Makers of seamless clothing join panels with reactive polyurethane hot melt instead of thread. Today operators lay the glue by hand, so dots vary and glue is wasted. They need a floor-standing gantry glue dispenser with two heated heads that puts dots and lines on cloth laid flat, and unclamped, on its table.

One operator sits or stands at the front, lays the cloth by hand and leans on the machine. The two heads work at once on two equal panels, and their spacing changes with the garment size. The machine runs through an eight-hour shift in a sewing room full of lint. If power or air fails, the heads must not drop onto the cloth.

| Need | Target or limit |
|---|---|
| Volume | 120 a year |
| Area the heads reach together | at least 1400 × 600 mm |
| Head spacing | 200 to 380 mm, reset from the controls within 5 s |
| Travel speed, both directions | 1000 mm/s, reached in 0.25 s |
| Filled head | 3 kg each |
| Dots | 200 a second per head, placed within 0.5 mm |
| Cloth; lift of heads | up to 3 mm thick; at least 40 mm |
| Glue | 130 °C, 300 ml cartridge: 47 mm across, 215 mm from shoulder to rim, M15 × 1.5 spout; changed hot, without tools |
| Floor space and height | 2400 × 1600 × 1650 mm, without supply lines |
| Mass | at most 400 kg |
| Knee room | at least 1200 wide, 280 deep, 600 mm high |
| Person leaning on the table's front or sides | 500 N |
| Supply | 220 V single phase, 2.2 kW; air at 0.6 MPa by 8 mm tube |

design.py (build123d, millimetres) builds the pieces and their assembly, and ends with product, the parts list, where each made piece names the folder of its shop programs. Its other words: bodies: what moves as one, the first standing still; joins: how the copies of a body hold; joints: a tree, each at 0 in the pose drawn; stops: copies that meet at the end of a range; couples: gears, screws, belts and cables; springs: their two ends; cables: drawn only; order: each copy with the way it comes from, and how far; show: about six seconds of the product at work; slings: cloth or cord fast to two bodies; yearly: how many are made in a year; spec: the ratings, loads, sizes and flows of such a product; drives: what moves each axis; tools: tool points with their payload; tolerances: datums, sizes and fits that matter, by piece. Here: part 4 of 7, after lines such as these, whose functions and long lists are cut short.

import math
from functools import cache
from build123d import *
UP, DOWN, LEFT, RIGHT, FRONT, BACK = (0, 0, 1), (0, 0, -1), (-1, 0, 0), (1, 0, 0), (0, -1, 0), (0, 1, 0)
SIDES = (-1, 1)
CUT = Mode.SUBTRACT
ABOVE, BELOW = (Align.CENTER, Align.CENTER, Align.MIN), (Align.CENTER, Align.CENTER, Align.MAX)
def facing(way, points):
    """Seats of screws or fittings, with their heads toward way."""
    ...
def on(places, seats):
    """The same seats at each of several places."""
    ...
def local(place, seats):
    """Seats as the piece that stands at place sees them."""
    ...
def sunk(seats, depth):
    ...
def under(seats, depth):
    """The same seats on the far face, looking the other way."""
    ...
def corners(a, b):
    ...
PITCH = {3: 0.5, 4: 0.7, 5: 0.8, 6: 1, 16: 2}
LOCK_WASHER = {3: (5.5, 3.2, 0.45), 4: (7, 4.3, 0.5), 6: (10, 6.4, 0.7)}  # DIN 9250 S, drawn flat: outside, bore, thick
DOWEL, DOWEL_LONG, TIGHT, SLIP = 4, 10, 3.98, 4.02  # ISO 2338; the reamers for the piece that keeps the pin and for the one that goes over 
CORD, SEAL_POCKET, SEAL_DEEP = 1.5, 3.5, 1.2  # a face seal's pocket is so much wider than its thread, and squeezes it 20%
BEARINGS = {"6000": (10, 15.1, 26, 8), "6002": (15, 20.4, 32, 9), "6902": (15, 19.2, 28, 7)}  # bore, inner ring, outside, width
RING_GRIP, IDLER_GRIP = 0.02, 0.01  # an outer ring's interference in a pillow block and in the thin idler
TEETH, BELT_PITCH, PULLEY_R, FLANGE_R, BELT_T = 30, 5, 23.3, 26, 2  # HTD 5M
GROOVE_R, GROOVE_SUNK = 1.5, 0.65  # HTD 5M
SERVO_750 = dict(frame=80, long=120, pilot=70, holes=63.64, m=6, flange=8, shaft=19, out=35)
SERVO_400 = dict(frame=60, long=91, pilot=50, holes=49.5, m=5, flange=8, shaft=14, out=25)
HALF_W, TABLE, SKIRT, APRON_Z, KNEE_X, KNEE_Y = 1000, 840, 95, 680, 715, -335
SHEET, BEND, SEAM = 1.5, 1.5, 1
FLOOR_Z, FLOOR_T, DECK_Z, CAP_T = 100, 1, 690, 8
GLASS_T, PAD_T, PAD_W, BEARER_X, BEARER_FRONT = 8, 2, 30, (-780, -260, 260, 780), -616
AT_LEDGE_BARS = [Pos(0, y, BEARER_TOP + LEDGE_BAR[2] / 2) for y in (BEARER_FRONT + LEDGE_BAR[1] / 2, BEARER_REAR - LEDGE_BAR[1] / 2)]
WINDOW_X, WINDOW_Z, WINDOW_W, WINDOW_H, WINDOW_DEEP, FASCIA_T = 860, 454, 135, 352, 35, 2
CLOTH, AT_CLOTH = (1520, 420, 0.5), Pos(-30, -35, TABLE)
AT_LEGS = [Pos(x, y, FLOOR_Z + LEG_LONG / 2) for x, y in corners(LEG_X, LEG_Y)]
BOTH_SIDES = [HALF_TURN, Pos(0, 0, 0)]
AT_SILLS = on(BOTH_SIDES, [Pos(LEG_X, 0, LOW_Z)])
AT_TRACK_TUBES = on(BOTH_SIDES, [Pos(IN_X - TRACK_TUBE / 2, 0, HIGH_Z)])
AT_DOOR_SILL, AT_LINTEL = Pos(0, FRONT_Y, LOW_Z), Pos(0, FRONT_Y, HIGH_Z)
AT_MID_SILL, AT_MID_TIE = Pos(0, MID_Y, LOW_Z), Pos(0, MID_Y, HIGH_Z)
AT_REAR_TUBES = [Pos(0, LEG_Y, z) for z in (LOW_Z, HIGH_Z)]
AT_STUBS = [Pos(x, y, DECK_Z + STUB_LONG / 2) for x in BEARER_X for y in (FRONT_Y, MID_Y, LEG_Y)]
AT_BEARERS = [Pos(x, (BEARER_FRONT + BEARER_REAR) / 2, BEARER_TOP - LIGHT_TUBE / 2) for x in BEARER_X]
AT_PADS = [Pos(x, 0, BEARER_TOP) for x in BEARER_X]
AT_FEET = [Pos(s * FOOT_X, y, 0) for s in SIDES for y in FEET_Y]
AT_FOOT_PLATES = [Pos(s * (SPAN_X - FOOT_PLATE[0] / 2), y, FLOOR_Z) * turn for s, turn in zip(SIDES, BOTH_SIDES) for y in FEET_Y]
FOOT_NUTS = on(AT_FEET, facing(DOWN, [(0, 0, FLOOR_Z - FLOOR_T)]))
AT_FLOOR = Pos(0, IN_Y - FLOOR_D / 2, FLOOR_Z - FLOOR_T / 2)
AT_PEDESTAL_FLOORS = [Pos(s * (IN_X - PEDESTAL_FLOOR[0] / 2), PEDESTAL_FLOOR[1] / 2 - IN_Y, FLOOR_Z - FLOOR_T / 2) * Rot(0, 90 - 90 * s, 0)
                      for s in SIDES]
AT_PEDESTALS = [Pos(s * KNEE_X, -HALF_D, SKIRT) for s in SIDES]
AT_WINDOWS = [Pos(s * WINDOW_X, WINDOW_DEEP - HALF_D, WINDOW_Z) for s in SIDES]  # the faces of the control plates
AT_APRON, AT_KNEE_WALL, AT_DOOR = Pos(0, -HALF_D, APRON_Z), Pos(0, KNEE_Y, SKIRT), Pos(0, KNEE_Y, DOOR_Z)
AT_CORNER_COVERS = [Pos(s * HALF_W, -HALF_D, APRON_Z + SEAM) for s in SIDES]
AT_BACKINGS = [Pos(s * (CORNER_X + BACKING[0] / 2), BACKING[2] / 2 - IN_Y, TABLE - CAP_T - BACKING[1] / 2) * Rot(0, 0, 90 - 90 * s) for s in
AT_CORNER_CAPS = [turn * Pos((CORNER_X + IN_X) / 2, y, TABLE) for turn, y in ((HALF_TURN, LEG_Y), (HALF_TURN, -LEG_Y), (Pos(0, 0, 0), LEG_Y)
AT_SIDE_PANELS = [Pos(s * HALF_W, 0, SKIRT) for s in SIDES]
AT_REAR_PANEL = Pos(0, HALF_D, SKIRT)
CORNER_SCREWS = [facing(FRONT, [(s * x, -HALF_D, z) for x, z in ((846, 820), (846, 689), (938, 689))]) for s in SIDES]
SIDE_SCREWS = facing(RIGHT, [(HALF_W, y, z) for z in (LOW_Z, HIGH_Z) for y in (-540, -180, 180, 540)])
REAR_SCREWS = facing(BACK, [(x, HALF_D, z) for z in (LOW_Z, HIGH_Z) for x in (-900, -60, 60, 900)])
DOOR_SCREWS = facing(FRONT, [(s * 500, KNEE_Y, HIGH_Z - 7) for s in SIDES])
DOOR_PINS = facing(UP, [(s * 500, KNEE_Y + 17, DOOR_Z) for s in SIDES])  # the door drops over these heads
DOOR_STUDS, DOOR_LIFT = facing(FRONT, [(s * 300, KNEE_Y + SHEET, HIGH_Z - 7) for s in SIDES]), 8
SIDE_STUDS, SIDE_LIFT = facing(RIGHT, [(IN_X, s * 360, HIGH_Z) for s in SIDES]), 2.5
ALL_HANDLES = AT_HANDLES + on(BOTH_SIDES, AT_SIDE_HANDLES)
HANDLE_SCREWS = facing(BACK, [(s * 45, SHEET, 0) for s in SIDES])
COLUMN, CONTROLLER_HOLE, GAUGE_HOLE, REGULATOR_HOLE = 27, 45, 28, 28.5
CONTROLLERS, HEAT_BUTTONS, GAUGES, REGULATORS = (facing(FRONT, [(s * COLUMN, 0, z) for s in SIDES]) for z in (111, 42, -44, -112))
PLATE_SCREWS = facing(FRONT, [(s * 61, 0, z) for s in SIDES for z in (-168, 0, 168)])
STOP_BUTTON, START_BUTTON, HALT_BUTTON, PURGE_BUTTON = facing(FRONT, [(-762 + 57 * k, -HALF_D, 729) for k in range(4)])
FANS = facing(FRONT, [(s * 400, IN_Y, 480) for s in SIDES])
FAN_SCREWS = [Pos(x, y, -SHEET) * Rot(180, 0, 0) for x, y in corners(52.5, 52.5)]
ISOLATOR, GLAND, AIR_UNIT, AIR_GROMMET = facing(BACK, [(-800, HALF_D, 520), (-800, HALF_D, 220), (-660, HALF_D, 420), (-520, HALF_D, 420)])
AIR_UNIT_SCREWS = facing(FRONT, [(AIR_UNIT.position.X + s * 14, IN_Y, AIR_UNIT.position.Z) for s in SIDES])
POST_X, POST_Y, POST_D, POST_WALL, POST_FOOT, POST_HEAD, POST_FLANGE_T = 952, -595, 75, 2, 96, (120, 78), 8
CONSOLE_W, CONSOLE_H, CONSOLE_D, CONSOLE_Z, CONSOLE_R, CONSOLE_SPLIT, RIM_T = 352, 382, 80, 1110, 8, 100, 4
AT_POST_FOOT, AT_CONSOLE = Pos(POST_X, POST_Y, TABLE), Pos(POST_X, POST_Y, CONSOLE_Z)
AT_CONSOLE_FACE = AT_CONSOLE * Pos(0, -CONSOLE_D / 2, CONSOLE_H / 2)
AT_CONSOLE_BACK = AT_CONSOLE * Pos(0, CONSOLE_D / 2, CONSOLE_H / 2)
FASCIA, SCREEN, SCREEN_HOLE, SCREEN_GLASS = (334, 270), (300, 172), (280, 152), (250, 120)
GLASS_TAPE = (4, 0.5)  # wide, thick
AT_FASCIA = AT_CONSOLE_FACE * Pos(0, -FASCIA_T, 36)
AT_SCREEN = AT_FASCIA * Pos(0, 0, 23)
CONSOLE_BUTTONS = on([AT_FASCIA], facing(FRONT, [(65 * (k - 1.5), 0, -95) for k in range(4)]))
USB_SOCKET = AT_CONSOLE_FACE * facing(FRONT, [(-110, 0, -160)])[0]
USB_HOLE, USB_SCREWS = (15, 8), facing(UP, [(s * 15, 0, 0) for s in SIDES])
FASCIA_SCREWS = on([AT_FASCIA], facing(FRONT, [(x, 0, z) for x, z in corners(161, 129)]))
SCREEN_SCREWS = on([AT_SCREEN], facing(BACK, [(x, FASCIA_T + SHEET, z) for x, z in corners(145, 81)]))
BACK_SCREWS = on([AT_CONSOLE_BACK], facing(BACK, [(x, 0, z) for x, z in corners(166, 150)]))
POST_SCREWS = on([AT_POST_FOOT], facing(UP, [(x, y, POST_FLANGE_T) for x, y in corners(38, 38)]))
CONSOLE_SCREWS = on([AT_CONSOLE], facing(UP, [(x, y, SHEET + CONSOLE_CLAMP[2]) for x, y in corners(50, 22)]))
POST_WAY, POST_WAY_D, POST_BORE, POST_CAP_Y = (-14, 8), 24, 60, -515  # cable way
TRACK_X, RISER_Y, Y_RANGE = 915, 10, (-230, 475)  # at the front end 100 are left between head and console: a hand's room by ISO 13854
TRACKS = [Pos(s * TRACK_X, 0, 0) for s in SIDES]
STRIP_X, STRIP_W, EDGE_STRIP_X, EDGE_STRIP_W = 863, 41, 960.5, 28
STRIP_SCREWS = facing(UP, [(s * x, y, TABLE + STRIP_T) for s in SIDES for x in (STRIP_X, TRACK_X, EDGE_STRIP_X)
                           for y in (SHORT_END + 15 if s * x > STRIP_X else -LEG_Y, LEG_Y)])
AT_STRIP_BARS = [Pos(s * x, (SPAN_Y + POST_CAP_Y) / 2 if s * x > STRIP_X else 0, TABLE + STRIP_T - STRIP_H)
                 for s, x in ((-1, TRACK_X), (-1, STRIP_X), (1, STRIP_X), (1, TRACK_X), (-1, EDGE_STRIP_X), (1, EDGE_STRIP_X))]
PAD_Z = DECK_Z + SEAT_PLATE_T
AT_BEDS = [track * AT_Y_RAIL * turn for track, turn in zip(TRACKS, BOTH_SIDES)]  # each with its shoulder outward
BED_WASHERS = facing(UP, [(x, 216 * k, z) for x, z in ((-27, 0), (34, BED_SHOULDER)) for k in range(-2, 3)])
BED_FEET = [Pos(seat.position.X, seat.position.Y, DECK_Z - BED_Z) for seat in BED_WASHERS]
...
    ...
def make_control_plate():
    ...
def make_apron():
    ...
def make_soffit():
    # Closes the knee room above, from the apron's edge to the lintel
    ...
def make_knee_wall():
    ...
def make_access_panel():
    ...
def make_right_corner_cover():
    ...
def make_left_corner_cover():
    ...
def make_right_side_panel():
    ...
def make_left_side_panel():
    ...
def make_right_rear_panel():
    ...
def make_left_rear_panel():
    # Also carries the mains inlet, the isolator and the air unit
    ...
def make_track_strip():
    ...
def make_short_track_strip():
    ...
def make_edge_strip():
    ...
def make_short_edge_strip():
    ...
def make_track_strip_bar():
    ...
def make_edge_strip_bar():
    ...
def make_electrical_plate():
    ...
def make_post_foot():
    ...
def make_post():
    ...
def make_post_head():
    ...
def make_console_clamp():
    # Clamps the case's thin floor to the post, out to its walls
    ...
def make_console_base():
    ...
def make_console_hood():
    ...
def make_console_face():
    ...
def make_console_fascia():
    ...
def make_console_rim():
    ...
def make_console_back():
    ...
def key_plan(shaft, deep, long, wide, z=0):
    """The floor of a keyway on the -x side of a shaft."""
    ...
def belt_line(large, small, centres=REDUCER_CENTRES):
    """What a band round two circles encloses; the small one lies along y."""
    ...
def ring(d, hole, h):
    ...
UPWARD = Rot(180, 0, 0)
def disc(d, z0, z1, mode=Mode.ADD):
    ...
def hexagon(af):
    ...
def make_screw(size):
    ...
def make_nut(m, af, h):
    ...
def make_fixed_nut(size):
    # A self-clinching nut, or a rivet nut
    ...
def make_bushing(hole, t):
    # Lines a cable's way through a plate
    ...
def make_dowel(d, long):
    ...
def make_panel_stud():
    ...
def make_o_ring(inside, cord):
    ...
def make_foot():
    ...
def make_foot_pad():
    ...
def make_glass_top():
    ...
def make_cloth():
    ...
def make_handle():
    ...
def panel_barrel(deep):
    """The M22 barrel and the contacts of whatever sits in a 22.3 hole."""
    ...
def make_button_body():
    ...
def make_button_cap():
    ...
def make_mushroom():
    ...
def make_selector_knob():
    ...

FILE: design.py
def make_usb_socket():
    w, h = USB_HOLE
    with BuildPart() as p:
        along("z", rounded(38, 12, 5), (-SHEET - 6, -SHEET))
        along("z", rounded(20, 12, 2), (-SHEET - 30, -SHEET))
        along("z", rounded(w - 0.4, h - 0.4, 1), (-SHEET, 0))
        slab(span(13), span(5.6), (-9, 0), CUT)  # USB type A
        slab(span(11), (0.3, 2.1), (-9, -0.5))
        bore(USB_SCREWS, 3, 6, SHEET)
    return p.part


def snap_in(bezel, hole, deep):
    """A square instrument with two sprung barbs behind the plate."""
    extrude(rounded(bezel, bezel, 2), 7)
    extrude(rounded(hole - 0.2, hole - 0.2, 1), -deep)
    for s in SIDES:
        edge = s * (hole / 2 - 0.1)
        along("x", outline([(edge, -FASCIA_T), (edge + s * 0.7, -FASCIA_T), (edge, -FASCIA_T - 4)]), span(8))
        slab(span(10), (edge - s * 1, edge - s * 2.5), (-20, -0.5), CUT)


@cache
def make_temperature_controller():
    with BuildPart() as p:
        snap_in(48, CONTROLLER_HOLE, 70)
        slab(span(40), (-7, 20), (6.5, 7), CUT)
        with Locations((0, -15, 7)), GridLocations(10.5, 0, 4, 1):
            Box(8, 7, 1, align=ABOVE)
    return p.part


@cache
def make_pressure_switch():
    with BuildPart() as p:
        snap_in(33, GAUGE_HOLE, 30)
        slab(span(22), span(22), (5, 7), CUT)
    return p.part


@cache
def make_pressure_window():
    with BuildPart() as p:
        slab(span(22), span(22), (5, 8))
    return p.part


@cache
def make_regulator():
    with BuildPart() as p:
        along("z", rounded(40, 40, 5), (-FASCIA_T - 36, -FASCIA_T))
        turned([(0, -FASCIA_T), (28, -FASCIA_T), (28, 10), (20, 12), (20, 26), (16, 26), (16, 29), (20, 29), (20, 32), (0, 32)])
    return p.part


@cache
def make_regulator_knob():
    with BuildPart() as p:
        turned([(0, 32), (20, 32), (20, 29), (16, 29), (16, 26), (25, 26), (25, 46), (22, 48), (0, 48)])
        with Locations((0, 0, 26)), PolarLocations(13, 16):
            Cylinder(1.2, 22, align=ABOVE, mode=CUT)
    return p.part


def make_touch_panel():
    with BuildPart() as p:
        along("y", rounded(*SCREEN, 5), (-7, 0))
        chamfer(p.faces().sort_by(Axis.Y)[0].edges(), 1.5)
        along("y", rounded(*SCREEN_HOLE, 2), (0, 38))
        along("y", rounded(SCREEN_GLASS[0] + 2.4, SCREEN_GLASS[1] + 2.4, 2), (-7, GLASS_TAPE[1] - 5), CUT)
        along("y", rounded(SCREEN_HOLE[0], SCREEN_HOLE[1], 4) - rounded(SCREEN_HOLE[0] - 3, SCREEN_HOLE[1] - 3, 2.5), (-7, -6), CUT)  # the bezel's seam
        bore(local(AT_SCREEN, SCREEN_SCREWS), 3, 5.2, FASCIA_T + SHEET)
    return p.part


def make_touch_glass():
    with BuildPart() as p:
        along("y", rounded(*SCREEN_GLASS, 1), (-6, -5))
    return p.part


def make_glass_tape():
    # A frame of foam tape, on which the case grows and shrinks under the glass
    wide, t = GLASS_TAPE
    with BuildPart() as p:
        along("y", rounded(*SCREEN_GLASS, 1) - rounded(*(size - 2 * wide for size in SCREEN_GLASS), 1), (-5, t - 5))
    return p.part


@cache
def make_fan():
    # 120 x 120 x 25, holes 105 apart
    with BuildPart() as p:
        extrude(rounded(120, 120, 6), 25)
        disc(114, 0, 25, CUT)
        disc(42, 0, 24)
        Box(116, 6, 2, align=ABOVE)
        with Locations((0, 0, 13)), PolarLocations(37, 7):
            Box(35, 26, 1.5, rotation=(35, 0, 0))
        bore(FAN_SCREWS, 4, 25, SHEET)
    return p.part


def make_isolator():
    with BuildPart() as p:
        extrude(rounded(64, 64, 5), 6)
        disc(46, 6, 16)
        along("z", rounded(12, 50, 4), (16, 32))
        panel_barrel(50)
    return p.part


@cache
def make_gland(hole):
    with BuildPart() as p:
        extrude(hexagon(27), 5)
        turned([(0, -10), (22, -10), (22, 0), (24, 0), (24, 20), (17, 26), (0, 26)])
        disc(hole, -10, 26, CUT)
    return p.part


def make_air_unit():
    # Shut-off, filter and regulator, with a G1/4 inlet
    with BuildPart() as p:
        slab(span(70), span(40), (0, 50))
        with Locations((0, 0, 28)):
            Cylinder(19, 100, align=BELOW, rotation=(90, 0, 0))
            Cylinder(15, 65, align=ABOVE, rotation=(90, 0, 0))
        disc(40, 50, 68)
        bore(local(AIR_UNIT, AIR_UNIT_SCREWS), 4, 10, SHEET)
    return p.part


@cache
def make_unit(w, h, d):
    # A cased electrical unit with a lug above and below, cooling slots and two terminal strips
    with BuildPart() as p:
        slab(span(w), (-d, 0), span(h))
        slab(span(min(w, 30)), (-2, 0), span(h + 2 * LUG))
        for s in SIDES:
            slab(span(0.7 * w), (-d - 8, -d), (s * (h / 2 - 4), s * (h / 2 - 16)))
        with Locations((0, -d, 0)), GridLocations(6, 0, int(w / 6) - 1, 1):
            Box(2, 4, h - 44, mode=CUT)
        clear(facing(FRONT, [(0, -2, s * (h + LUG) / 2) for s in SIDES]), 4, 2)
    return p.part


def make_din_rail():
    with BuildPart() as p:
        slab(span(DIN_LONG), (-DIN_H, 0), span(27))
        slab(span(DIN_LONG), (-DIN_H, 1 - DIN_H), span(DIN_W))
        slab(span(DIN_LONG), (-DIN_H, -1), span(25), CUT)
        clear(local(AT_DIN_RAIL, DIN_SCREWS), 4, 1)
    return p.part


def make_din_unit(w, h, d):
    # Clips over the rail's lips
    lip = DIN_W / 2
    with BuildPart() as p:
        slab(span(w), (-0.65 * d, 0), span(h))
        slab(span(w), (-d, 0), span(min(45, 0.6 * h)))
        for s in SIDES:
            along("x", outline([(0, s * lip), (1, s * lip), (1, s * (lip - 0.6)), (4, s * lip), (4, s * (lip + 1.2)), (0, s * (lip + 1.2))]), span(w))
            slab(span(w), (-14, 0), (s * (lip + 1.2), s * (lip + 2.4)), CUT)
            slab(span(w), (-14, 0), (s * (lip - 1), s * lip), CUT)
    return p.part


def rail_section(guide, play=0):
    with BuildSketch() as s:
        with Locations((0, guide["h"] / 2)):
            Rectangle(guide["w"] + 2 * play, guide["h"] + 2 * play)
        with Locations(*[(side * guide["w"] / 2, 0.6 * guide["h"]) for side in SIDES]):
            Circle(guide["w"] / 8 - play, mode=CUT)
    return s.sketch


def make_rail(guide, holes, long):
    with BuildPart() as p:
        along("y", rail_section(guide), span(long))
        counterbore(rail_holes(guide, holes), guide["m"], guide["grip"], guide["h"])
    return p.part

def block_holes(guide):
    return [Pos(x, y, guide["top"]) for x, y in corners(guide["across"] / 2, guide["along"] / 2)]


def make_block(guide):
    with BuildPart() as p:
        slab(span(guide["block"]), span(BLOCK_BODY * guide["long"]), (guide["h"] / 4, guide["top"]))
        slab(span(guide["block"] - 1), span(guide["long"]), (guide["h"] / 4, guide["top"] - 1))  # end caps with wipers
        along("y", rail_section(guide, 0.02), span(guide["long"]), CUT)
        bore(block_holes(guide), guide["m"], guide["deep"])
    return p.part


def toothed_wheel(belt):
    w = belt + 2
    disc(2 * PULLEY_R, -w / 2, w / 2)
    with PolarLocations(PULLEY_R - GROOVE_SUNK, TEETH):
        Cylinder(GROOVE_R, w, mode=CUT)
    for s in SIDES:
        disc(2 * FLANGE_R, s * w / 2, s * (w / 2 + 1.5))


def pulley_lock(hole, key, long):
    """The set screw stands on the key, and ends under the floor of the grooves."""
    return facing(LEFT, [(-hole / 2 - key / 2 + 0.5 - long, 0, 0)])


@cache
def make_pulley(belt, hole, key):
    with BuildPart() as p:
        toothed_wheel(belt)
        disc(hole, -belt, belt, CUT)
        slab((-hole / 2 - key / 2 + 0.2, 0), span(key), span(2 * belt), CUT)
        bore(facing(LEFT, [(-FLANGE_R, 0, 0)]), 4, FLANGE_R)
    return p.part


def make_idler_wheel():
    _, _, outside, wide = BEARINGS["6000"]
    with BuildPart() as p:
        toothed_wheel(X_BELT_W)
        disc(outside - 3, -wide, wide, CUT)
        for s in SIDES:
            disc(outside - IDLER_GRIP, s * SPACER[1] / 2, s * 2 * wide, CUT)
    return p.part


@cache
def make_key(shaft=SHAFT_SEAT, deep=KEY_DEEP, long=KEY_LONG, wide=KEY):
    with BuildPart() as p:
        extrude(key_plan(shaft, deep, long, wide), -wide)
    return p.part


def fine_teeth(r, teeth):
    disc(2 * r, 0, WHEEL_W)
    with PolarLocations(r - 0.3, teeth):
        Cylinder(0.85, WHEEL_W, align=ABOVE, mode=CUT)


def make_reducer_pulley():
    # Its flange is below the belt, and the motor pulley's hub above it
    with BuildPart() as p:
        fine_teeth(LARGE_R, LARGE_TEETH)
        disc(2 * LARGE_R + 3, -1, 0)
        disc(2 * LARGE_R - 10, -1, 0, CUT)
        disc(JOURNAL, 0, WHEEL_W, CUT)
        slab((WHEEL_KEY_DEEP - WHEEL_KEY - JOURNAL / 2 - 0.3, 0), span(WHEEL_KEY), (0, WHEEL_W), CUT)
    return p.part


def make_motor_pulley():
    # A slit clamp hub
    with BuildPart() as p:
        fine_teeth(SMALL_R, SMALL_TEETH)
        disc(HUB[0], WHEEL_W, WHEEL_W + HUB[1])
        disc(SERVO_400["shaft"], 0, WHEEL_W + HUB[1], CUT)
        slab((0, HUB[0]), span(1), (WHEEL_W + 1, WHEEL_W + HUB[1]), CUT)
    return p.part


def make_reducer_belt():
    with BuildPart() as p:
        along("z", belt_line(LARGE_R + FINE_BELT_T, SMALL_R + FINE_BELT_T), span(X_BELT_W))
        along("z", belt_line(LARGE_R, SMALL_R), span(X_BELT_W), CUT)
    return p.part


@cache
def make_belt(centres, w):
    with BuildPart() as p:
        with BuildSketch():
            SlotCenterToCenter(centres, 2 * (PULLEY_R + BELT_T))
            SlotCenterToCenter(centres, 2 * PULLEY_R, mode=CUT)
        extrude(amount=w / 2, both=True)
    return p.part


@cache
def make_coupling(d, long, low, high, bellows=False):
    # A slit clamp hub at each end
    with BuildPart() as p:
        disc(d, -long / 2, long / 2)
        if bellows:
            with Locations(*[(0, 0, z) for z in (-3, 0, 3)]):
                Torus(d / 2, 1, mode=CUT)
        disc(low, -long / 2, 0, CUT)
        disc(high, 0, long / 2, CUT)
        for s in SIDES:
            slab((0, d), span(1), (s * 5, s * long), CUT)
    return p.part


@cache
def make_spider_coupling():
    # Two clamp hubs, with three claws each, on an elastomer spider
    hubs = make_coupling(COUPLING_D, COUPLING, JOURNAL, JOURNAL)
    with BuildPart() as p:
        add(hubs)
        disc(SPIDER[0], -SPIDER[1] / 2, SPIDER[1] / 2, CUT)
        with PolarLocations(COUPLING_D / 2, 6, 30):  # the spider's legs lie below the claws
            Box(2, 7, SPIDER[1], mode=CUT)
    return p.part


def make_stator(motor):
    frame, long, flange, holes = motor["frame"], motor["long"], motor["flange"], motor["holes"]
    with BuildPart() as p:
        extrude(rounded(frame, frame, 3), 0.75 * long)
        along("z", Pos(1, 0) * rounded(frame - 2, frame - 4, 3), (0.75 * long, long))  # encoder
        for x, y in corners(holes / 2 + 5, holes / 2 + 5):
            along("z", Pos(x, y) * rounded(14 + 1.6 * motor["m"], 14 + 1.6 * motor["m"], 5), (flange, long), CUT)
        disc(motor["pilot"], -2.5, 0)
        for low, high in ((0.35, 0.55), (0.76, 0.95)):  # power and encoder plugs
            slab((-frame / 2 - 13, 2 - frame / 2), span(20), (low * long, high * long))
        disc(motor["shaft"] + 0.1, -2.5, 0.85 * long, CUT)
        disc(frame / 2 + 0.6, 14.9, 0.65 * long + 0.1, CUT)
        clear(motor_screws(motor), motor["m"], flange)
    return p.part


def make_rotor(motor):
    with BuildPart() as p:
        disc(motor["shaft"], -motor["out"], 0.85 * motor["long"] - 1)
        disc(motor["frame"] / 2, 15, 0.65 * motor["long"])
    return p.part


def make_gearbox_case():
    floor, neck = PAD_Z - SHAFT_Z, facing(FRONT, [(0, -GEARBOX_NECK, 0)])
    with BuildPart() as p:
        along("x", rounded(GEARBOX, GEARBOX, 8), span(GEARBOX))
        slab(span(GEARBOX), span(40), (floor, 0))
        slab(span(140), span(76), (floor, floor + 10))
        with Locations(*neck):
            Cylinder(37, GEARBOX_NECK, align=BELOW)
        along("y", rounded(84, 84, 5), (-GEARBOX_NECK, 15 - GEARBOX_NECK))
        bore(neck, SERVO_750["pilot"], 3)
        bore(neck, 30.1, GEARBOX_NECK - 31)
        bore(neck, 50.1, 10.2, 49.9)
        bore(facing(RIGHT, [(GEARBOX, 0, 0)]), JOURNAL + 0.1, 2 * GEARBOX)
        bore(facing(RIGHT, [(16.1, 0, 0)]), 62.4, 32.2)
        bore(local(AT_GEARBOX, on([AT_Y_MOTOR], motor_screws(SERVO_750))), 6, 15, SERVO_750["flange"])
        clear(local(AT_GEARBOX, GEARBOX_SCREWS), 6, 10)
    return p.part


def make_gearbox_input():
    with BuildPart() as p:
        disc(30, 31.5 - GEARBOX_NECK, -4)
        disc(50, -60, -50)
        disc(SERVO_750["shaft"], -SERVO_750["out"] - 2, 0, CUT)
        slab((0, 30), span(1), (-25, 0), CUT)  # the clamp hub's slit
    return p.part


def make_gearbox_output():
    with BuildPart() as p:
        disc(JOURNAL, -GEARBOX_OUT, GEARBOX_OUT)
        disc(62, -16, 16)
    return p.part


@cache
def make_buffer(d, long, m, stud_long):
    with BuildPart() as p:
        turned([(0, -stud_long), (m, -stud_long), (m, 0), (d, 0), (d, long - 1), (d - 2, long), (0, long)])
    return p.part


@cache
def make_sensor():
    with BuildPart() as p:
        Box(*SENSOR, align=ABOVE)
        clear(SENSOR_SCREWS, 3, SENSOR[2])
    return p.part


def chain_band(chain, inset):
    """The side view of a chain that bends round the origin, with both runs toward +x."""
    r, half, far = chain["r"], chain["h"] / 2 - inset, max(chain["low"], chain["high"])
    with BuildSketch() as s:
        with Locations((far, 0)):
            SlotCenterToCenter(2 * far, 2 * (r + half))
            SlotCenterToCenter(2 * far, 2 * (r - half), mode=CUT)
        for long, side in ((chain["low"], Align.MAX), (chain["high"], Align.MIN)):
            with Locations((long, 0)):
                Rectangle(3 * far, 3 * r, align=(Align.MIN, side), mode=CUT)
    return s.sketch


def make_chain(chain):
    # Links with cross bars
    w, h, r, link = (chain[k] for k in ("w", "h", "r", "link"))
    bend = round(math.pi * r / link)
    joints = ([Pos(x, 0, -r) * Rot(0, 180, 0) for x in range(0, chain["low"] - 30, link)] + [Pos(x, 0, r) for x in range(0, chain["high"] - 30, link)]
              + [Rot(0, -180 * k / bend, 0) * Pos(0, 0, r) for k in range(1, bend)])
    with BuildPart() as p:
        along("y", chain_band(chain, 0), span(w))
        along("y", chain_band(chain, CHAIN_FLOOR), span(w - 8), CUT)
        with Locations(*sunk(joints, -h / 2 - 1)):
            Box(link / 6, w, 0.4 * h, align=BELOW, mode=CUT)
        for long, z in ((chain["low"], -r), (chain["high"], r)):  # open end brackets
            slab((long - 20, long), span(w - 8), (z, z + h / 2), CUT)
        if "entry" in chain:  # cross bars left out, where the cables come in
            slab(chain["entry"], span(w - 8), (r - h / 2, r), CUT)
        clear(chain_screws(Pos(0, 0, 0), chain), 4, CHAIN_FLOOR)
    return p.part


def make_ball_screw():
    # Its ends are machined for a coupling, an FK12 support and a stop collar
    start = MOUNT_TO + 11
    groove = [point for z in range(start + 3, COLLAR_X - LEAD, LEAD) for point in ((SCREW_D, z), (SCREW_D - 2.6, z + 1.5), (SCREW_D, z + 3))]
    with BuildPart() as p:
        turned([(0, -6), (10, -6), (10, 9), (12, 9), (12, start), (SCREW_D, start), *groove, (SCREW_D, COLLAR_X), (10, COLLAR_X),
                (10, SCREW_END), (0, SCREW_END)])
    return p.part


def make_ball_nut():
    with BuildPart() as p:
        disc(48, 0, 10)
        slab(span(48), span(40), (0, 10), Mode.INTERSECT)
        disc(NUT_D, -32, 0)
        disc(SCREW_D + 0.06, -32, 10, CUT)
        clear(NUT_SCREWS, 5, 10)
    return p.part


def make_support_case():
    with BuildPart() as p:
        extrude(rounded(44, 44, 6), 10)
        disc(SUPPORT_D, -17, 0)
        disc(18.1, -17, 10, CUT)
        disc(22.1, -11.05, 5.05, CUT)
        clear(SUPPORT_SCREWS, 4, 10)
    return p.part


def make_support_race():
    # The inner rings of the angular-contact pair, with their two collars
    with BuildPart() as p:
        disc(18, -18, 11)
        disc(22, -11, 5)
        disc(12, -18, 11, CUT)
    return p.part


def make_stop_collar():
    with BuildPart() as p:
        disc(26, 0, 10)
        disc(10, 0, 10, CUT)
        bore(facing(LEFT, [(-13, 0, 5)]), 4, 13)
    return p.part


@cache
def make_cylinder():
    with BuildPart() as p:
        extrude(rounded(CYLINDER, CYLINDER, 4), CYLINDER_H)
        with Locations(*[(s * 9, y, 0) for s in SIDES for y in span(CYLINDER)]):  # grooves for the reed switch
            Box(3, 5, CYLINDER_H, align=ABOVE, mode=CUT)
        disc(25, 8, 20 + LIFT, CUT)
        disc(ROD_D + 0.06, 0, 8, CUT)
        bore(local(AT_CYLINDER, CYLINDER_SCREWS), 5, 10, 6)
        bore(CYLINDER_PORTS, 5, 5)
    return p.part


ROD_END = Z_TOP + PUSH_BAR[2] + ROD_THREAD - ROD_IN - AT_CYLINDER.position.Z


@cache
def make_cylinder_rod():
    with BuildPart() as p:
        turned([(0, ROD_END - ROD_THREAD), (ROD_M, ROD_END - ROD_THREAD), (ROD_M, ROD_END), (ROD_D, ROD_END), (ROD_D, 8 + DROP),
                (24.94, 8 + DROP), (24.94, 20 + DROP), (0, 20 + DROP)])
    return p.part


@cache
def make_air_fitting(elbow, knob=False, second_port=False, stud=(5, 3.5, 9)):
    """For 4 mm tube; the stud is its thread, its length and its size across flats."""
    m, long, af = stud
    with BuildPart() as p:
        disc(m, -long, 0)
        extrude(hexagon(af), 4)
        disc(11, 4, 18 if second_port else 16)
        if elbow:
            with Locations((0, 0, 10)):
                Cylinder(5.4, 19, align=ABOVE, rotation=(0, 90, 0))
                if knob:
                    Cylinder(3.5, 15, align=BELOW, rotation=(0, 90, 0))
            bore(facing(RIGHT, [(19, 0, 10)]), 4, 19)
        if second_port or not elbow:
            bore([Pos(0, 0, 18 if second_port else 16)], 4, 8)
        disc(2.5, -long, 10, CUT)
    return p.part


@cache
def make_lead_clip():
    r = HOT_LEAD / 2 + CLIP_T
    with BuildPart() as p:
        slab((-5, CLIP_REACH), span(10), (0, CLIP_T))
        with Locations((CLIP_REACH, 0, r)):
            Cylinder(r, 10, rotation=(90, 0, 0))
            Cylinder(HOT_LEAD / 2, 10, rotation=(90, 0, 0), mode=CUT)
        clear([Pos(0, 0, CLIP_T)], 4, CLIP_T)
    return p.part


@cache
def make_socket():
    """With its plug."""
    with BuildPart() as p:
        extrude(rounded(26, 26, 3), 2)
        turned([(0, -16), (16, -16), (16, 2), (19, 2), (19, 12), (15, 12), (15, 24), (10, 30), (0, 30)])
    return p.part


@cache
def make_lift_valve():
    with BuildPart() as p:
        slab((-22, 45), span(18), (-27, 0))
        slab((-45, -22), span(16), (-25, -2))
        bore(local(AT_LIFT_VALVE, LIFT_VALVE_SCREWS), 3, 10, SHELF_T)
    return p.part


@cache
def make_jet_solenoid():
    """A hollow screw clamps it; its foot lies against the step of the valve's flat, which keeps the coil upright."""
    with BuildPart() as p:
        slab(span(JET_FOOT), span(2 * (AIR_Z - VALVE_H + VALVE_FLATS) - 0.1), (0, 4))
        slab(span(16), (-22, 12), (4, JET_H))
        slab(span(13), (12, 38), (6, JET_H - 2))
        disc(5.2, 0, JET_H, CUT)
    return p.part


@cache
def make_banjo_screw():
    with BuildPart() as p:
        disc(5, -JET_H - 3.5, 0)
        disc(JET_FOOT, 0, 1)
        extrude(hexagon(8), 4.5)
        disc(2.5, -JET_H - 3.5, -7, CUT)
        bore(facing(BACK, [(0, 2.5, -9)]), 2, 5)
    return p.part


@cache
def make_terminal():
    w, d, h = TERMINAL
    with BuildPart() as p:
        slab((0, w), span(d), span(h))
        with Locations((w / 2, d / 2, 0)), Locations(*[(0, 0, z) for z in range(-10, 11, 4)]):
            Box(6, 8, 2.5, mode=CUT)
        counterbore(local(AT_TERMINAL, TERMINAL_SCREWS), 3, w, 3)
    return p.part


@cache
def make_cartridge():
    with BuildPart() as p:
        turned([(6, ADAPTER_H - SPOUT_LONG), (SPOUT_M, ADAPTER_H - SPOUT_LONG), (SPOUT_M, ADAPTER_H), (ADAPTER_D, ADAPTER_H),
                (CARTRIDGE_D, ADAPTER_H + 4),
                (CARTRIDGE_D, CARTRIDGE_TOP), (CARTRIDGE_D - 2, CARTRIDGE_TOP), (CARTRIDGE_D - 2, ADAPTER_H + 5),
                (ADAPTER_D - 1, ADAPTER_H + 1), (6, ADAPTER_H + 1)])
    return p.part


@cache
def make_heater():
    with BuildPart() as p:
        disc(HEATER_D - 0.02, 1 - HEATER_LONG, 0)
    return p.part


@cache
def make_sleeve_heater():
    w, t, h = POD
    with BuildPart() as p:
        disc(SLEEVE_WAIST + 2 * MAT_T, MAT_Z, BARREL_H - MAT_Z)
        slab(span(w), (0, SLEEVE_WAIST / 2 + MAT_T + t), (MAT_Z, MAT_Z + h))
        disc(SLEEVE_WAIST, 0, BARREL_H, CUT)
    return p.part


@cache
def make_valve_seat():
    d, way, high = SEAT
    apex = SEAT_APEX - SEAT_Z
    with BuildPart() as p:
        turned([(way, 0), (d, 0), (d, high), (2 * (high - apex), high), (way, apex + way / 2)])
    return p.part


@cache
def make_cut_out():
    with BuildPart() as p:
        disc(4, -6, 0)
        extrude(hexagon(10), 8)
    return p.part


@cache
def make_probe():
    with BuildPart() as p:
        disc(PROBE_D, -7, 0)
        extrude(hexagon(6), 6)
    return p.part


STROKE_TOP = VALVE_H + BONNET_H + 20


@cache
def make_stroke_screw():
    with BuildPart() as p:
        disc(6, PISTON_Z + PISTON_H + NEEDLE_LIFT, STROKE_TOP)
        disc(16, STROKE_TOP, STROKE_TOP + 12)
        with Locations((0, 0, STROKE_TOP)), PolarLocations(8.3, 16):
            Cylinder(0.8, 12, align=ABOVE, mode=CUT)
    return p.part


# ================================================================ where the standard parts go
CABINET, BRIDGE, BOTH_CARRIAGES, BOTH_HEADS = ["cabinet"], ["bridge"], ["carriage 1", "carriage 2"], ["head 1", "head 2"]
PULLEY_BODIES = ["cross shaft", "cross shaft", "left idler", "right idler"]
Y_PULLEYS = on(PULLEY_SETS, [ALONG_X])
Y_BEARINGS = on(PULLEY_SETS, AT_Y_BEARINGS)
X_BEARINGS = [AT_X_IDLER * Pos(0, 0, z) for z in (SPACER[1] - FORK_GAP / 2, SPACER[1] / 2)]
AT_COLLAR = AT_SCREW_AXIS * Pos(COLLAR_X, 0, 0) * ALONG_X
PULLEY_BEARINGS = [AT_X_PULLEY * Pos(0, 0, z) for z in (X_SHAFT_FOOT, X_SHAFT_NECK)]
ALL_CHEEKS, PANEL_STUDS = on(TRACKS, AT_CHEEKS), on(BOTH_SIDES, SIDE_STUDS) + DOOR_STUDS
GREEN_BUTTONS = [START_BUTTON, CONSOLE_BUTTONS[1]]
RED_BUTTONS, AMBER_BUTTONS = [HALT_BUTTON, CONSOLE_BUTTONS[2]], [PURGE_BUTTON, CONSOLE_BUTTONS[0]]
PANEL_NUTS = [*sunk(on(AT_WINDOWS, HEAT_BUTTONS), FASCIA_T), *sunk([STOP_BUTTON, START_BUTTON, HALT_BUTTON, PURGE_BUTTON], SHEET),
              *sunk(CONSOLE_BUTTONS, FASCIA_T + SHEET), *sunk([ISOLATOR, GLAND, AIR_GROMMET], SHEET)]
FIRST, SECOND = CARRIAGES[:1], CARRIAGES[1:]

FACE_SEALS = {"Inlet seal": (ADAPTER_M, AT_BARREL), "Body seal": (PILOT_D, AT_VALVE), "Nozzle seal": (NOZZLE_M, AT_NOZZLE * UPWARD),
              "Spout seal": (SPOUT_M, AT_BARREL * Pos(0, 0, ADAPTER_H))}

NUTS = {  # fast in sheet or tube: size, seats, what holds them, bodies
    "Recess nut": ("CLINCH M3", under(on(AT_WINDOWS, PLATE_SCREWS), FASCIA_T + SHEET), ["Control recess-1", "Control recess-2"], CABINET),
    "Face nut": ("CLINCH M3", under(FASCIA_SCREWS, FASCIA_T + SHEET), ["Console face-1"], CABINET),
    "Plate nut": ("CLINCH M4", under(UNIT_SCREWS, 2 + PANEL_T) + under(DIN_SCREWS, 1 + PANEL_T)
                  + under(EARTH_BAR_SCREWS, EARTH_BAR[1] + PANEL_T), ["Electrical plate-1"], CABINET),
    "Y chain nut": ("CLINCH M4", under(Y_CHAIN_SCREWS, CHAIN_FLOOR + TRAY_T), ["Y chain tray-1", "Tow arm-1"], CABINET + BRIDGE),
    "X tray nut": ("CLINCH M4", under(X_CHAIN_SCREWS[:2], CHAIN_FLOOR + TRAY_T), ["X chain tray-1"], BRIDGE),
    "Shelf nut": ("CLINCH M4", under(X_CHAIN_SCREWS[2:] + PITCH_CHAIN_SCREWS[:2], CHAIN_FLOOR + SHELF_T), ["Chain shelf-1", "Chain shelf-2"],
                  BOTH_CARRIAGES),
    "Side rivet nut": ("rivet nut M5", sunk(on(BOTH_SIDES, SIDE_SCREWS), SHEET),
                       ["Side sill-1", "Track tube-1", "Side sill-2", "Track tube-2"], CABINET),
    "Rear rivet nut": ("rivet nut M5", sunk(REAR_SCREWS, SHEET), ["Rear tube-1", "Rear tube-2"], CABINET),
    "Door rivet nut": ("rivet nut M5", sunk(DOOR_SCREWS, SHEET) + DOOR_PINS, ["Lintel-1", "Door sill-1"], CABINET),
    "Plate rivet nut": ("rivet nut M4", sunk(PANEL_SCREWS, PANEL_T), ["Mid sill-1", "Mid tie-1"], CABINET),
    "Stud rivet nut": ("rivet nut M5", PANEL_STUDS, ["Track tube-1", "Track tube-2", "Lintel-1"], CABINET),
    "Bed rivet nut": ("rivet nut M5", on(AT_BEDS, BED_FEET), ["Track tube-1", "Track tube-2"], CABINET),
}
CHEEKS = ["Riser cheek-1", "Riser cheek-2", "Cable cheek-1", "Riser cheek-3"]
PINS = {  # seats, what they are pressed into, bodies
    "Shoe pin": (on(TRACKS, SHOE_PINS), ["Riser shoe-1", "Riser shoe-2"], BRIDGE),
    "Crown pin": (on(TRACKS, CROWN_PINS), CHEEKS, BRIDGE),
    "Beam pin": (BEAM_PINS[0] + BEAM_PINS[1], ["Left crown-1", "Right crown-1"], BRIDGE),
    "Slider pin": (on(CARRIAGES, SLIDER_PINS), ["Slider-1", "Slider-2"], BOTH_CARRIAGES),
    "Saddle pin": (on(CARRIAGES, SADDLE_PINS), ["Saddle-1", "Saddle-2"], BOTH_CARRIAGES),
    "Blue plate pin": (on(CARRIAGES, BLUE_PLATE_PINS), ["Back plate-1", "Back plate-2"], BOTH_CARRIAGES),
    "Mount pin": (on(CARRIAGES, MOUNT_PINS), ["Screw mount-1", "Nut block-1"], BOTH_CARRIAGES),
}
# Every screw and stud on a moving link goes in with thread locker; the glue plugs go in with heat-proof thread sealant
SCREWS = {  # size, seats, bodies
    "Corner screw": ("ISO7380 M4x6", CORNER_SCREWS[0] + CORNER_SCREWS[1], CABINET),
    "Side screw": ("ISO7380 M5x12", on(BOTH_SIDES, SIDE_SCREWS), CABINET),
    "Rear screw": ("ISO7380 M5x12", REAR_SCREWS, CABINET),
    "Door screw": ("ISO7380 M5x12", DOOR_SCREWS, CABINET),
    "Door pin screw": ("ISO4762 M5x10", DOOR_PINS, CABINET),
    "Handle screw": ("ISO7380 M3x6", on(ALL_HANDLES, HANDLE_SCREWS), CABINET),
    "Control plate screw": ("ISO7380 M3x6", on(AT_WINDOWS, PLATE_SCREWS), CABINET),
    "Fan screw": ("ISO7380 M4x10", on(FANS, FAN_SCREWS), CABINET),
    "Air unit screw": ("ISO7380 M4x10", AIR_UNIT_SCREWS, CABINET),
    "Fascia screw": ("ISO7380 M3x6", FASCIA_SCREWS, CABINET),
    "Screen screw": ("ISO4762 M3x8", SCREEN_SCREWS, CABINET),
    "USB screw": ("ISO7380 M3x6", on([USB_SOCKET], USB_SCREWS), CABINET),
    "Console back screw": ("ISO7380 M4x6", BACK_SCREWS, CABINET),
    "Post screw": ("ISO7380 M6x16", POST_SCREWS, CABINET),
    "Console screw": ("ISO7380 M6x16", CONSOLE_SCREWS, CABINET),
    "Strip screw": ("ISO7380 M4x12", STRIP_SCREWS, CABINET),
    "Plate screw": ("ISO7380 M4x12", PANEL_SCREWS, CABINET),
    "Unit screw": ("ISO7380 M4x8", UNIT_SCREWS, CABINET),
    "DIN screw": ("ISO7380 M4x6", DIN_SCREWS, CABINET),
    "Earth bar screw": ("ISO7380 M4x16", EARTH_BAR_SCREWS, CABINET),
    "Bridge earth screw": ("ISO7380 M4x6", BRIDGE_EARTH, BRIDGE),
    "Carriage earth screw": ("ISO7380 M4x6", on(CARRIAGES, CARRIAGE_EARTH), BOTH_CARRIAGES),
    "Head earth screw": ("ISO7380 M3x6", on(CARRIAGES, HEAD_EARTH), BOTH_HEADS),
    "Board screw": ("ISO7380 M3x6", BOARD_SCREWS, CABINET),
    "Bed screw": ("ISO7380 M5x25", sunk(on(AT_BEDS, BED_WASHERS), -1), CABINET),
    "Y rail screw": ("ISO4762 M5x16", on(TRACKS, Y_RAIL_SCREWS), CABINET),
    "Stop screw": ("ISO4762 M6x55", on(ALL_STOP_BLOCKS, STOP_SCREWS), CABINET),
    "Pillow screw": ("ISO4762 M5x25", sunk(on(PULLEY_SETS, PILLOW_WASHERS), -1), CABINET),
    "Jack bar screw": ("ISO4762 M5x25", on(TRACKS, JACK_BAR_SCREWS), CABINET),
    "Gearbox screw": ("ISO4762 M6x20", GEARBOX_SCREWS, CABINET),
    "Y motor screw": ("ISO4762 M6x20", on([AT_Y_MOTOR], motor_screws(SERVO_750)), CABINET),
    "Y pulley screw": ("ISO4026 M4x8", on(Y_PULLEYS, pulley_lock(SHAFT_SEAT, KEY, 8)), PULLEY_BODIES),
    "Sensor screw": ("ISO4762 M3x16", on([AT_Y_SENSOR, AT_X_SENSOR, FIRST[0] * AT_PITCH_SENSOR], SENSOR_SCREWS), ["cabinet", "bridge", "carriage 1"]),
    "Limit screw": ("ISO4762 M3x16", on([AT_Y_LIMIT, AT_X_LIMIT], SENSOR_SCREWS), ["cabinet", "bridge"]),
    "Y chain screw": ("ISO7380 M4x8", Y_CHAIN_SCREWS, ["cabinet", "bridge"]),
    "Shoe screw": ("ISO4762 M5x16", on(TRACKS, SHOE_SCREWS), BRIDGE),
    "Cheek screw": ("ISO4762 M6x20", on(TRACKS, CHEEK_SCREWS), BRIDGE),
    "Web screw": ("ISO7380 M4x16", on(TRACKS, WEB_SCREWS), BRIDGE),
    "Crown screw": ("ISO10642 M5x20", on(TRACKS, CROWN_SCREWS), BRIDGE),
    "Y clamp screw": ("ISO4762 M4x16", on(TRACKS, Y_CLAMP_SCREWS), BRIDGE),
    "Guard screw": ("ISO7380 M4x8", GUARD_SCREWS, BRIDGE),
    "Duct screw": ("ISO7380 M4x10", DUCT_SCREWS, BRIDGE),
    "Tow arm screw": ("ISO7380 M4x10", TOW_SCREWS, BRIDGE),
    "Beam screw": ("ISO4762 M5x20", BEAM_SCREWS[0] + BEAM_SCREWS[1], BRIDGE),
    "X rail screw": ("ISO4762 M4x16", X_RAIL_SCREWS, BRIDGE),
    "Housing screw": ("ISO4762 M5x25", on(AT_HOUSINGS, HOUSING_SCREWS), BRIDGE),
    "Lid screw": ("ISO7380 M3x12", on(AT_HOUSINGS, LID_SCREWS), BRIDGE),
    "Cover screw": ("ISO7380 M3x8", on(AT_HOUSINGS, COVER_SCREWS), BRIDGE),
    "Draw screw": ("ISO4762 M6x25", [DRAW_SCREW], BRIDGE),
    "Fork lock screw": ("ISO4026 M5x6", FORK_LOCK, BRIDGE),

    "Case screw": ("ISO10642 M5x12", CASE_SCREWS, BRIDGE),
    "Motor plate screw": ("ISO4762 M4x12", MOTOR_PLATE_SCREWS, BRIDGE),
    "X motor screw": ("ISO4762 M5x12", X_MOTOR_SCREWS, BRIDGE),
    "Shaft end screw": ("ISO7380 M6x12", sunk([AT_END_WASHER], -END_WASHER[2]), ["x pulley"]),
    "X pulley screw": ("ISO4026 M4x8", on([AT_X_SHAFT], pulley_lock(SHAFT_SEAT, KEY, 8)), ["x pulley"]),
    "X tray screw": ("ISO7380 M4x8", X_TRAY_SCREWS, BRIDGE),
    "X chain screw": ("ISO7380 M4x8", X_CHAIN_SCREWS, ["bridge", "carriage 1"]),
    "Pitch chain screw": ("ISO7380 M4x8", PITCH_CHAIN_SCREWS, ["carriage 2", "carriage 1"]),
    "X clamp screw": ("ISO10642 M4x16", on(FIRST, X_CLAMP_SCREWS), ["carriage 1"]),
    "Anchor screw": ("ISO7380 M4x12", on(FIRST, CHAIN_POST_SCREWS), ["carriage 1"]),
    "Stepper screw": ("ISO4762 M4x12", on(FIRST, STEPPER_SCREWS), ["carriage 1"]),
    "Support screw": ("ISO4762 M4x16", on([FIRST[0] * AT_SUPPORT], SUPPORT_SCREWS), ["carriage 1"]),
    "Target screw": ("ISO4762 M6x10", on(SECOND, PITCH_TARGET), ["carriage 2"]),
    "Nut screw": ("ISO4762 M5x20", on([SECOND[0] * AT_NUT], NUT_SCREWS), ["carriage 2"]),
    "Collar screw": ("ISO4026 M4x8", on([FIRST[0] * AT_COLLAR], facing(LEFT, [(-13, 0, 5)])), ["ball screw"]),
    "Slider screw": ("ISO4762 M4x10", on(CARRIAGES, SLIDER_SCREWS), BOTH_CARRIAGES),
    "Saddle screw": ("ISO4762 M4x16", on(CARRIAGES, SADDLE_SCREWS), BOTH_CARRIAGES),
    "Back plate screw": ("ISO4762 M5x20", on(CARRIAGES, BACK_PLATE_SCREWS), BOTH_CARRIAGES),
    "Blue plate screw": ("ISO7380 M5x16", on(CARRIAGES, BLUE_PLATE_SCREWS), BOTH_CARRIAGES),
    "Shelf screw": ("ISO7380 M4x10", on(CARRIAGES, SHELF_SCREWS), BOTH_CARRIAGES),
    "Lift valve screw": ("ISO7380 M3x10", on(CARRIAGES, LIFT_VALVE_SCREWS), BOTH_CARRIAGES),
    "Mount screw": ("ISO4762 M4x12", on(CARRIAGES, MOUNT_SCREWS), BOTH_CARRIAGES),
    "Z rail screw": ("ISO4762 M3x10", on(CARRIAGES, Z_RAIL_SCREWS), BOTH_CARRIAGES),
    "Bracket screw": ("ISO4762 M4x50", on(CARRIAGES, BRACKET_SCREWS), BOTH_CARRIAGES),
    "Cylinder screw": ("ISO4762 M5x12", on(CARRIAGES, CYLINDER_SCREWS), BOTH_CARRIAGES),
    "Head plate screw": ("ISO4762 M3x10", on(CARRIAGES, Z_PLATE_SCREWS), BOTH_HEADS),
    "Push bar screw": ("ISO4762 M4x16", on(CARRIAGES, PUSH_BAR_SCREWS), BOTH_HEADS),
    "Cradle screw": ("ISO4762 M4x16", on(CARRIAGES, CRADLE_SCREWS), BOTH_HEADS),
    "Strap screw": ("ISO4762 M4x25", on(CARRIAGES, STRAP_SCREWS), BOTH_HEADS),
    "Block screw": ("ISO4762 M4x45", on(CARRIAGES, BLOCK_SCREWS), BOTH_HEADS),
    "Valve screw": ("ISO4762 M3x30", on(CARRIAGES, VALVE_SCREWS), BOTH_HEADS),
    "Clip screw": ("ISO7380 M4x8", on(CARRIAGES, sunk(CLIPS, -CLIP_T)), BOTH_HEADS),
    "Jacket screw": ("ISO7380 M3x10", on(CARRIAGES, JACKET_SCREWS), BOTH_HEADS),
    "Terminal screw": ("ISO4762 M3x25", on(CARRIAGES, TERMINAL_SCREWS), BOTH_HEADS),
    "Glue plug": ("ISO4026 M6x6", on(CARRIAGES, GLUE_PLUG), BOTH_HEADS),
    "Heater screw": ("ISO4026 M4x4", on(CARRIAGES, HEATER_LOCK), BOTH_HEADS),
}
# Screws that clamp only a thin sheet or wall stretch too little to stay tight: each has a ribbed lock washer, hidden by its head
LOCKED = {name: f"{name.removesuffix(' screw')} lock washer"
          for name in ("Corner screw", "Air unit screw", "Console back screw", "Unit screw", "DIN screw", "Guard screw",
                       "Tow arm screw", "Cover screw", "X tray screw", "Target screw", "Shelf screw", "Mount screw", "Clip screw")}
# A strip's tongues tilt when someone leans on it, so their screws press on five disc springs instead: tightened until these lie flat,
# turned back once, and kept there by thread locker
STRIP_SPRING = (8, 4.2, 5 * 0.3 + PITCH[4])  # outside, bore, height of the stack
LOCKED["Strip screw"] = "Strip spring"


def lock_washer(screw):
    return STRIP_SPRING if screw == "Strip screw" else LOCK_WASHER[int(SCREWS[screw][0].split(" M")[1].split("x")[0])]


def lock_washers(screw):
    return copies(SCREWS[screw][1], ring(*lock_washer(screw)))


def screws(name):
    size, seats, _ = SCREWS[name]
    return copies(sunk(seats, -lock_washer(name)[2]) if name in LOCKED else seats, make_screw(size))


def nuts(name):
    size, seats, _, _ = NUTS[name]
    return [place * make_fixed_nut(size) for place in seats]


def pins(name):
    return copies(sunk(PINS[name][0], DOWEL_LONG / 2), make_dowel(DOWEL, DOWEL_LONG))


def face_seals(name):
    m, port = FACE_SEALS[name]
    return twice(make_o_ring(m, CORD), port * Pos(0, 0, -SEAL_DEEP / 2))


def copies(places, piece):
    return [place * piece for place in places]


def twice(piece, *places):
    """The same on each carriage."""
    return copies(on(CARRIAGES, places), piece)


if __name__ == "__main__":
    assembly = Compound(children=[
        AT_FLOOR * make_floor(),  # Floor-1
        *copies(AT_LEGS, make_leg()),  # Leg
        *copies(AT_SILLS, make_side_sill()),  # Side sill
        *copies(AT_TRACK_TUBES, make_track_tube()),  # Track tube
        AT_DOOR_SILL * make_door_sill(),  # Door sill-1
        AT_LINTEL * make_lintel(),  # Lintel-1
        AT_MID_SILL * make_mid_sill(),  # Mid sill-1
        AT_MID_TIE * make_mid_tie(),  # Mid tie-1
        *copies(AT_REAR_TUBES, make_rear_tube()),  # Rear tube
        *copies(AT_STUBS, make_table_stub()),  # Table stub
        *copies(AT_BEARERS, make_table_bearer()),  # Table bearer
        *copies(AT_LEDGE_BARS, make_ledge_bar()),  # Ledge bar
        *copies(AT_FOOT_PLATES, make_foot_plate()),  # Foot plate
        *copies(on(TRACKS, [AT_DRIVE_PAD]), make_drive_pad()),  # Drive pad
        *copies(on(TRACKS, [AT_IDLER_PAD]), make_idler_pad()),  # Idler pad
        AT_GEARBOX_PAD * make_gearbox_pad(),  # Gearbox pad-1
        *copies(AT_CORNER_CAPS, make_corner_cap()),  # Corner cap
        AT_POST_FOOT * make_post_cap(),  # Post cap-1
        *copies(AT_BACKINGS, make_cover_backing()),  # Cover backing
        *copies(AT_PEDESTAL_FLOORS, make_pedestal_floor()),  # Pedestal floor
        AT_Y_TRAY * make_y_chain_tray(),  # Y chain tray-1
        AT_PEDESTALS[0] * make_left_pedestal(),  # Left pedestal-1
        AT_PEDESTALS[1] * make_right_pedestal(),  # Right pedestal-1
        *copies(AT_WINDOWS, make_control_recess()),  # Control recess
        AT_APRON * make_apron(),  # Apron-1
        AT_APRON * make_soffit(),  # Soffit-1
        AT_KNEE_WALL * make_knee_wall(),  # Knee wall-1
        AT_DOOR * make_access_panel(),  # Access panel-1
        *copies(ALL_HANDLES, make_handle()),  # Handle
        *copies(PANEL_STUDS, make_panel_stud()),  # Panel stud
        AT_CORNER_COVERS[0] * make_left_corner_cover(),  # Left corner cover-1
        AT_CORNER_COVERS[1] * make_right_corner_cover(),  # Right corner cover-1
        AT_SIDE_PANELS[0] * make_left_side_panel(),  # Left side panel-1
        AT_SIDE_PANELS[1] * make_right_side_panel(),  # Right side panel-1
        AT_REAR_PANEL * make_left_rear_panel(),  # Left rear panel-1
        AT_REAR_PANEL * make_right_rear_panel(),  # Right rear panel-1
        *copies([Pos(x, 0, TABLE) for x in (-TRACK_X, -STRIP_X, STRIP_X)], make_track_strip()),  # Track strip
        Pos(TRACK_X, 0, TABLE) * make_short_track_strip(),  # Short track strip-1
        Pos(-EDGE_STRIP_X, 0, TABLE) * make_edge_strip(),  # Edge strip-1
        Pos(EDGE_STRIP_X, 0, TABLE) * make_short_edge_strip(),  # Short edge strip-1
        *copies(AT_STRIP_BARS[:4], make_track_strip_bar()),  # Track strip bar
        *copies(AT_STRIP_BARS[4:], make_edge_strip_bar()),  # Edge strip bar
        *copies(AT_PADS, make_glass_pad()),  # Glass pad
        Pos(0, 0, TABLE - GLASS_T) * make_glass_top(),  # Glass top-1
        AT_CLOTH * make_cloth(),  # Cloth-1
        *copies(AT_FEET, make_foot()),  # Foot
        *copies(AT_FEET, make_foot_pad()),  # Foot pad
        *copies(FOOT_NUTS, make_nut(16, 24, 14.8)),  # Foot nut

        *copies(AT_WINDOWS, make_control_plate()),  # Control plate
        *copies(on(AT_WINDOWS, CONTROLLERS), make_temperature_controller()),  # Temperature controller
        *copies(on(AT_WINDOWS, GAUGES), make_pressure_switch()),  # Pressure switch
        *copies(on(AT_WINDOWS, GAUGES), make_pressure_window()),  # Pressure switch window
        *copies(on(AT_WINDOWS, REGULATORS), make_regulator()),  # Regulator
        *copies(on(AT_WINDOWS, REGULATORS), make_regulator_knob()),  # Regulator knob
        *copies(on(AT_WINDOWS, REGULATORS), make_nut(28, 33, 6)),  # Regulator nut
        *copies(on(AT_WINDOWS, HEAT_BUTTONS), make_button_body()),  # Heat button
        *copies(on(AT_WINDOWS, HEAT_BUTTONS), make_button_cap()),  # Heat cap
        *copies(GREEN_BUTTONS, make_button_body()),  # Green button
        *copies(GREEN_BUTTONS, make_button_cap()),  # Green cap
        *copies(RED_BUTTONS, make_button_body()),  # Red button
        *copies(RED_BUTTONS, make_button_cap()),  # Red cap
        *copies(AMBER_BUTTONS, make_button_body()),  # Amber button
        *copies(AMBER_BUTTONS, make_button_cap()),  # Amber cap
        STOP_BUTTON * make_button_body(),  # Emergency stop-1
        STOP_BUTTON * make_mushroom(),  # Emergency stop head-1
        CONSOLE_BUTTONS[3] * make_button_body(),  # Selector-1
        CONSOLE_BUTTONS[3] * make_selector_knob(),  # Selector knob-1
        USB_SOCKET * make_usb_socket(),  # USB socket-1
        ISOLATOR * make_isolator(),  # Isolator-1
        GLAND * make_gland(10),  # Mains gland-1
        AIR_GROMMET * make_gland(8),  # Air gland-1
        *copies(on(PANEL_NUTS, [UPWARD]), make_nut(22, 26, 4)),  # Panel nut
        *copies(FANS, make_fan()),  # Fan
        AIR_UNIT * make_air_unit(),  # Air unit-1

        AT_POST_FOOT * make_post_foot(),  # Post foot-1
        AT_POST_FOOT * Pos(0, 0, POST_FLANGE_T) * make_post(),  # Post-1
        AT_CONSOLE * make_post_head(),  # Post head-1
        AT_POST_FOOT * Pos(*POST_WAY, 0) * make_bushing(POST_WAY_D, CAP_T),  # Post bushing-1
        AT_CONSOLE * Pos(0, 0, SHEET) * make_console_clamp(),  # Console clamp-1
        AT_CONSOLE * make_console_base(),  # Console base-1
        AT_CONSOLE * Pos(0, 0, CONSOLE_H) * make_console_hood(),  # Console hood-1
        AT_CONSOLE_FACE * make_console_face(),  # Console face-1
        AT_CONSOLE_BACK * make_console_rim(),  # Console rim-1
        AT_CONSOLE_BACK * make_console_back(),  # Console back-1
        AT_FASCIA * make_console_fascia(),  # Console fascia-1
        AT_SCREEN * make_touch_panel(),  # Touch panel-1
        AT_SCREEN * make_glass_tape(),  # Foam tape-1
        AT_SCREEN * make_touch_glass(),  # Touch glass-1

        AT_PANEL * make_electrical_plate(),  # Electrical plate-1
        *copies(AT_UNITS["Y drive"], make_unit(*UNITS["Y drive"][1])),  # Y drive
        *copies(AT_UNITS["X drive"], make_unit(*UNITS["X drive"][1])),  # X drive
        *copies(AT_UNITS["Pitch drive"], make_unit(*UNITS["Pitch drive"][1])),  # Pitch drive
        *copies(AT_UNITS["Motion controller"], make_unit(*UNITS["Motion controller"][1])),  # Motion controller
        *copies(AT_UNITS["Power supply"], make_unit(*UNITS["Power supply"][1])),  # Power supply
        *copies(AT_UNITS["Mains filter"], make_unit(*UNITS["Mains filter"][1])),  # Mains filter
        *copies(AT_UNITS["Heater relay"], make_unit(*UNITS["Heater relay"][1])),  # Heater relay
        *copies(AT_UNITS["Dump valve"], make_unit(*UNITS["Dump valve"][1])),  # Dump valve
        AT_DIN_RAIL * make_din_rail(),  # DIN rail-1
        *copies(AT_DIN_UNITS["Leakage breaker"], make_din_unit(*DIN_UNITS["Leakage breaker"][1])),  # Leakage breaker
        *copies(AT_DIN_UNITS["Fuse block"], make_din_unit(*DIN_UNITS["Fuse block"][1])),  # Fuse block
        *copies(AT_DIN_UNITS["Contactor"], make_din_unit(*DIN_UNITS["Contactor"][1])),  # Contactor
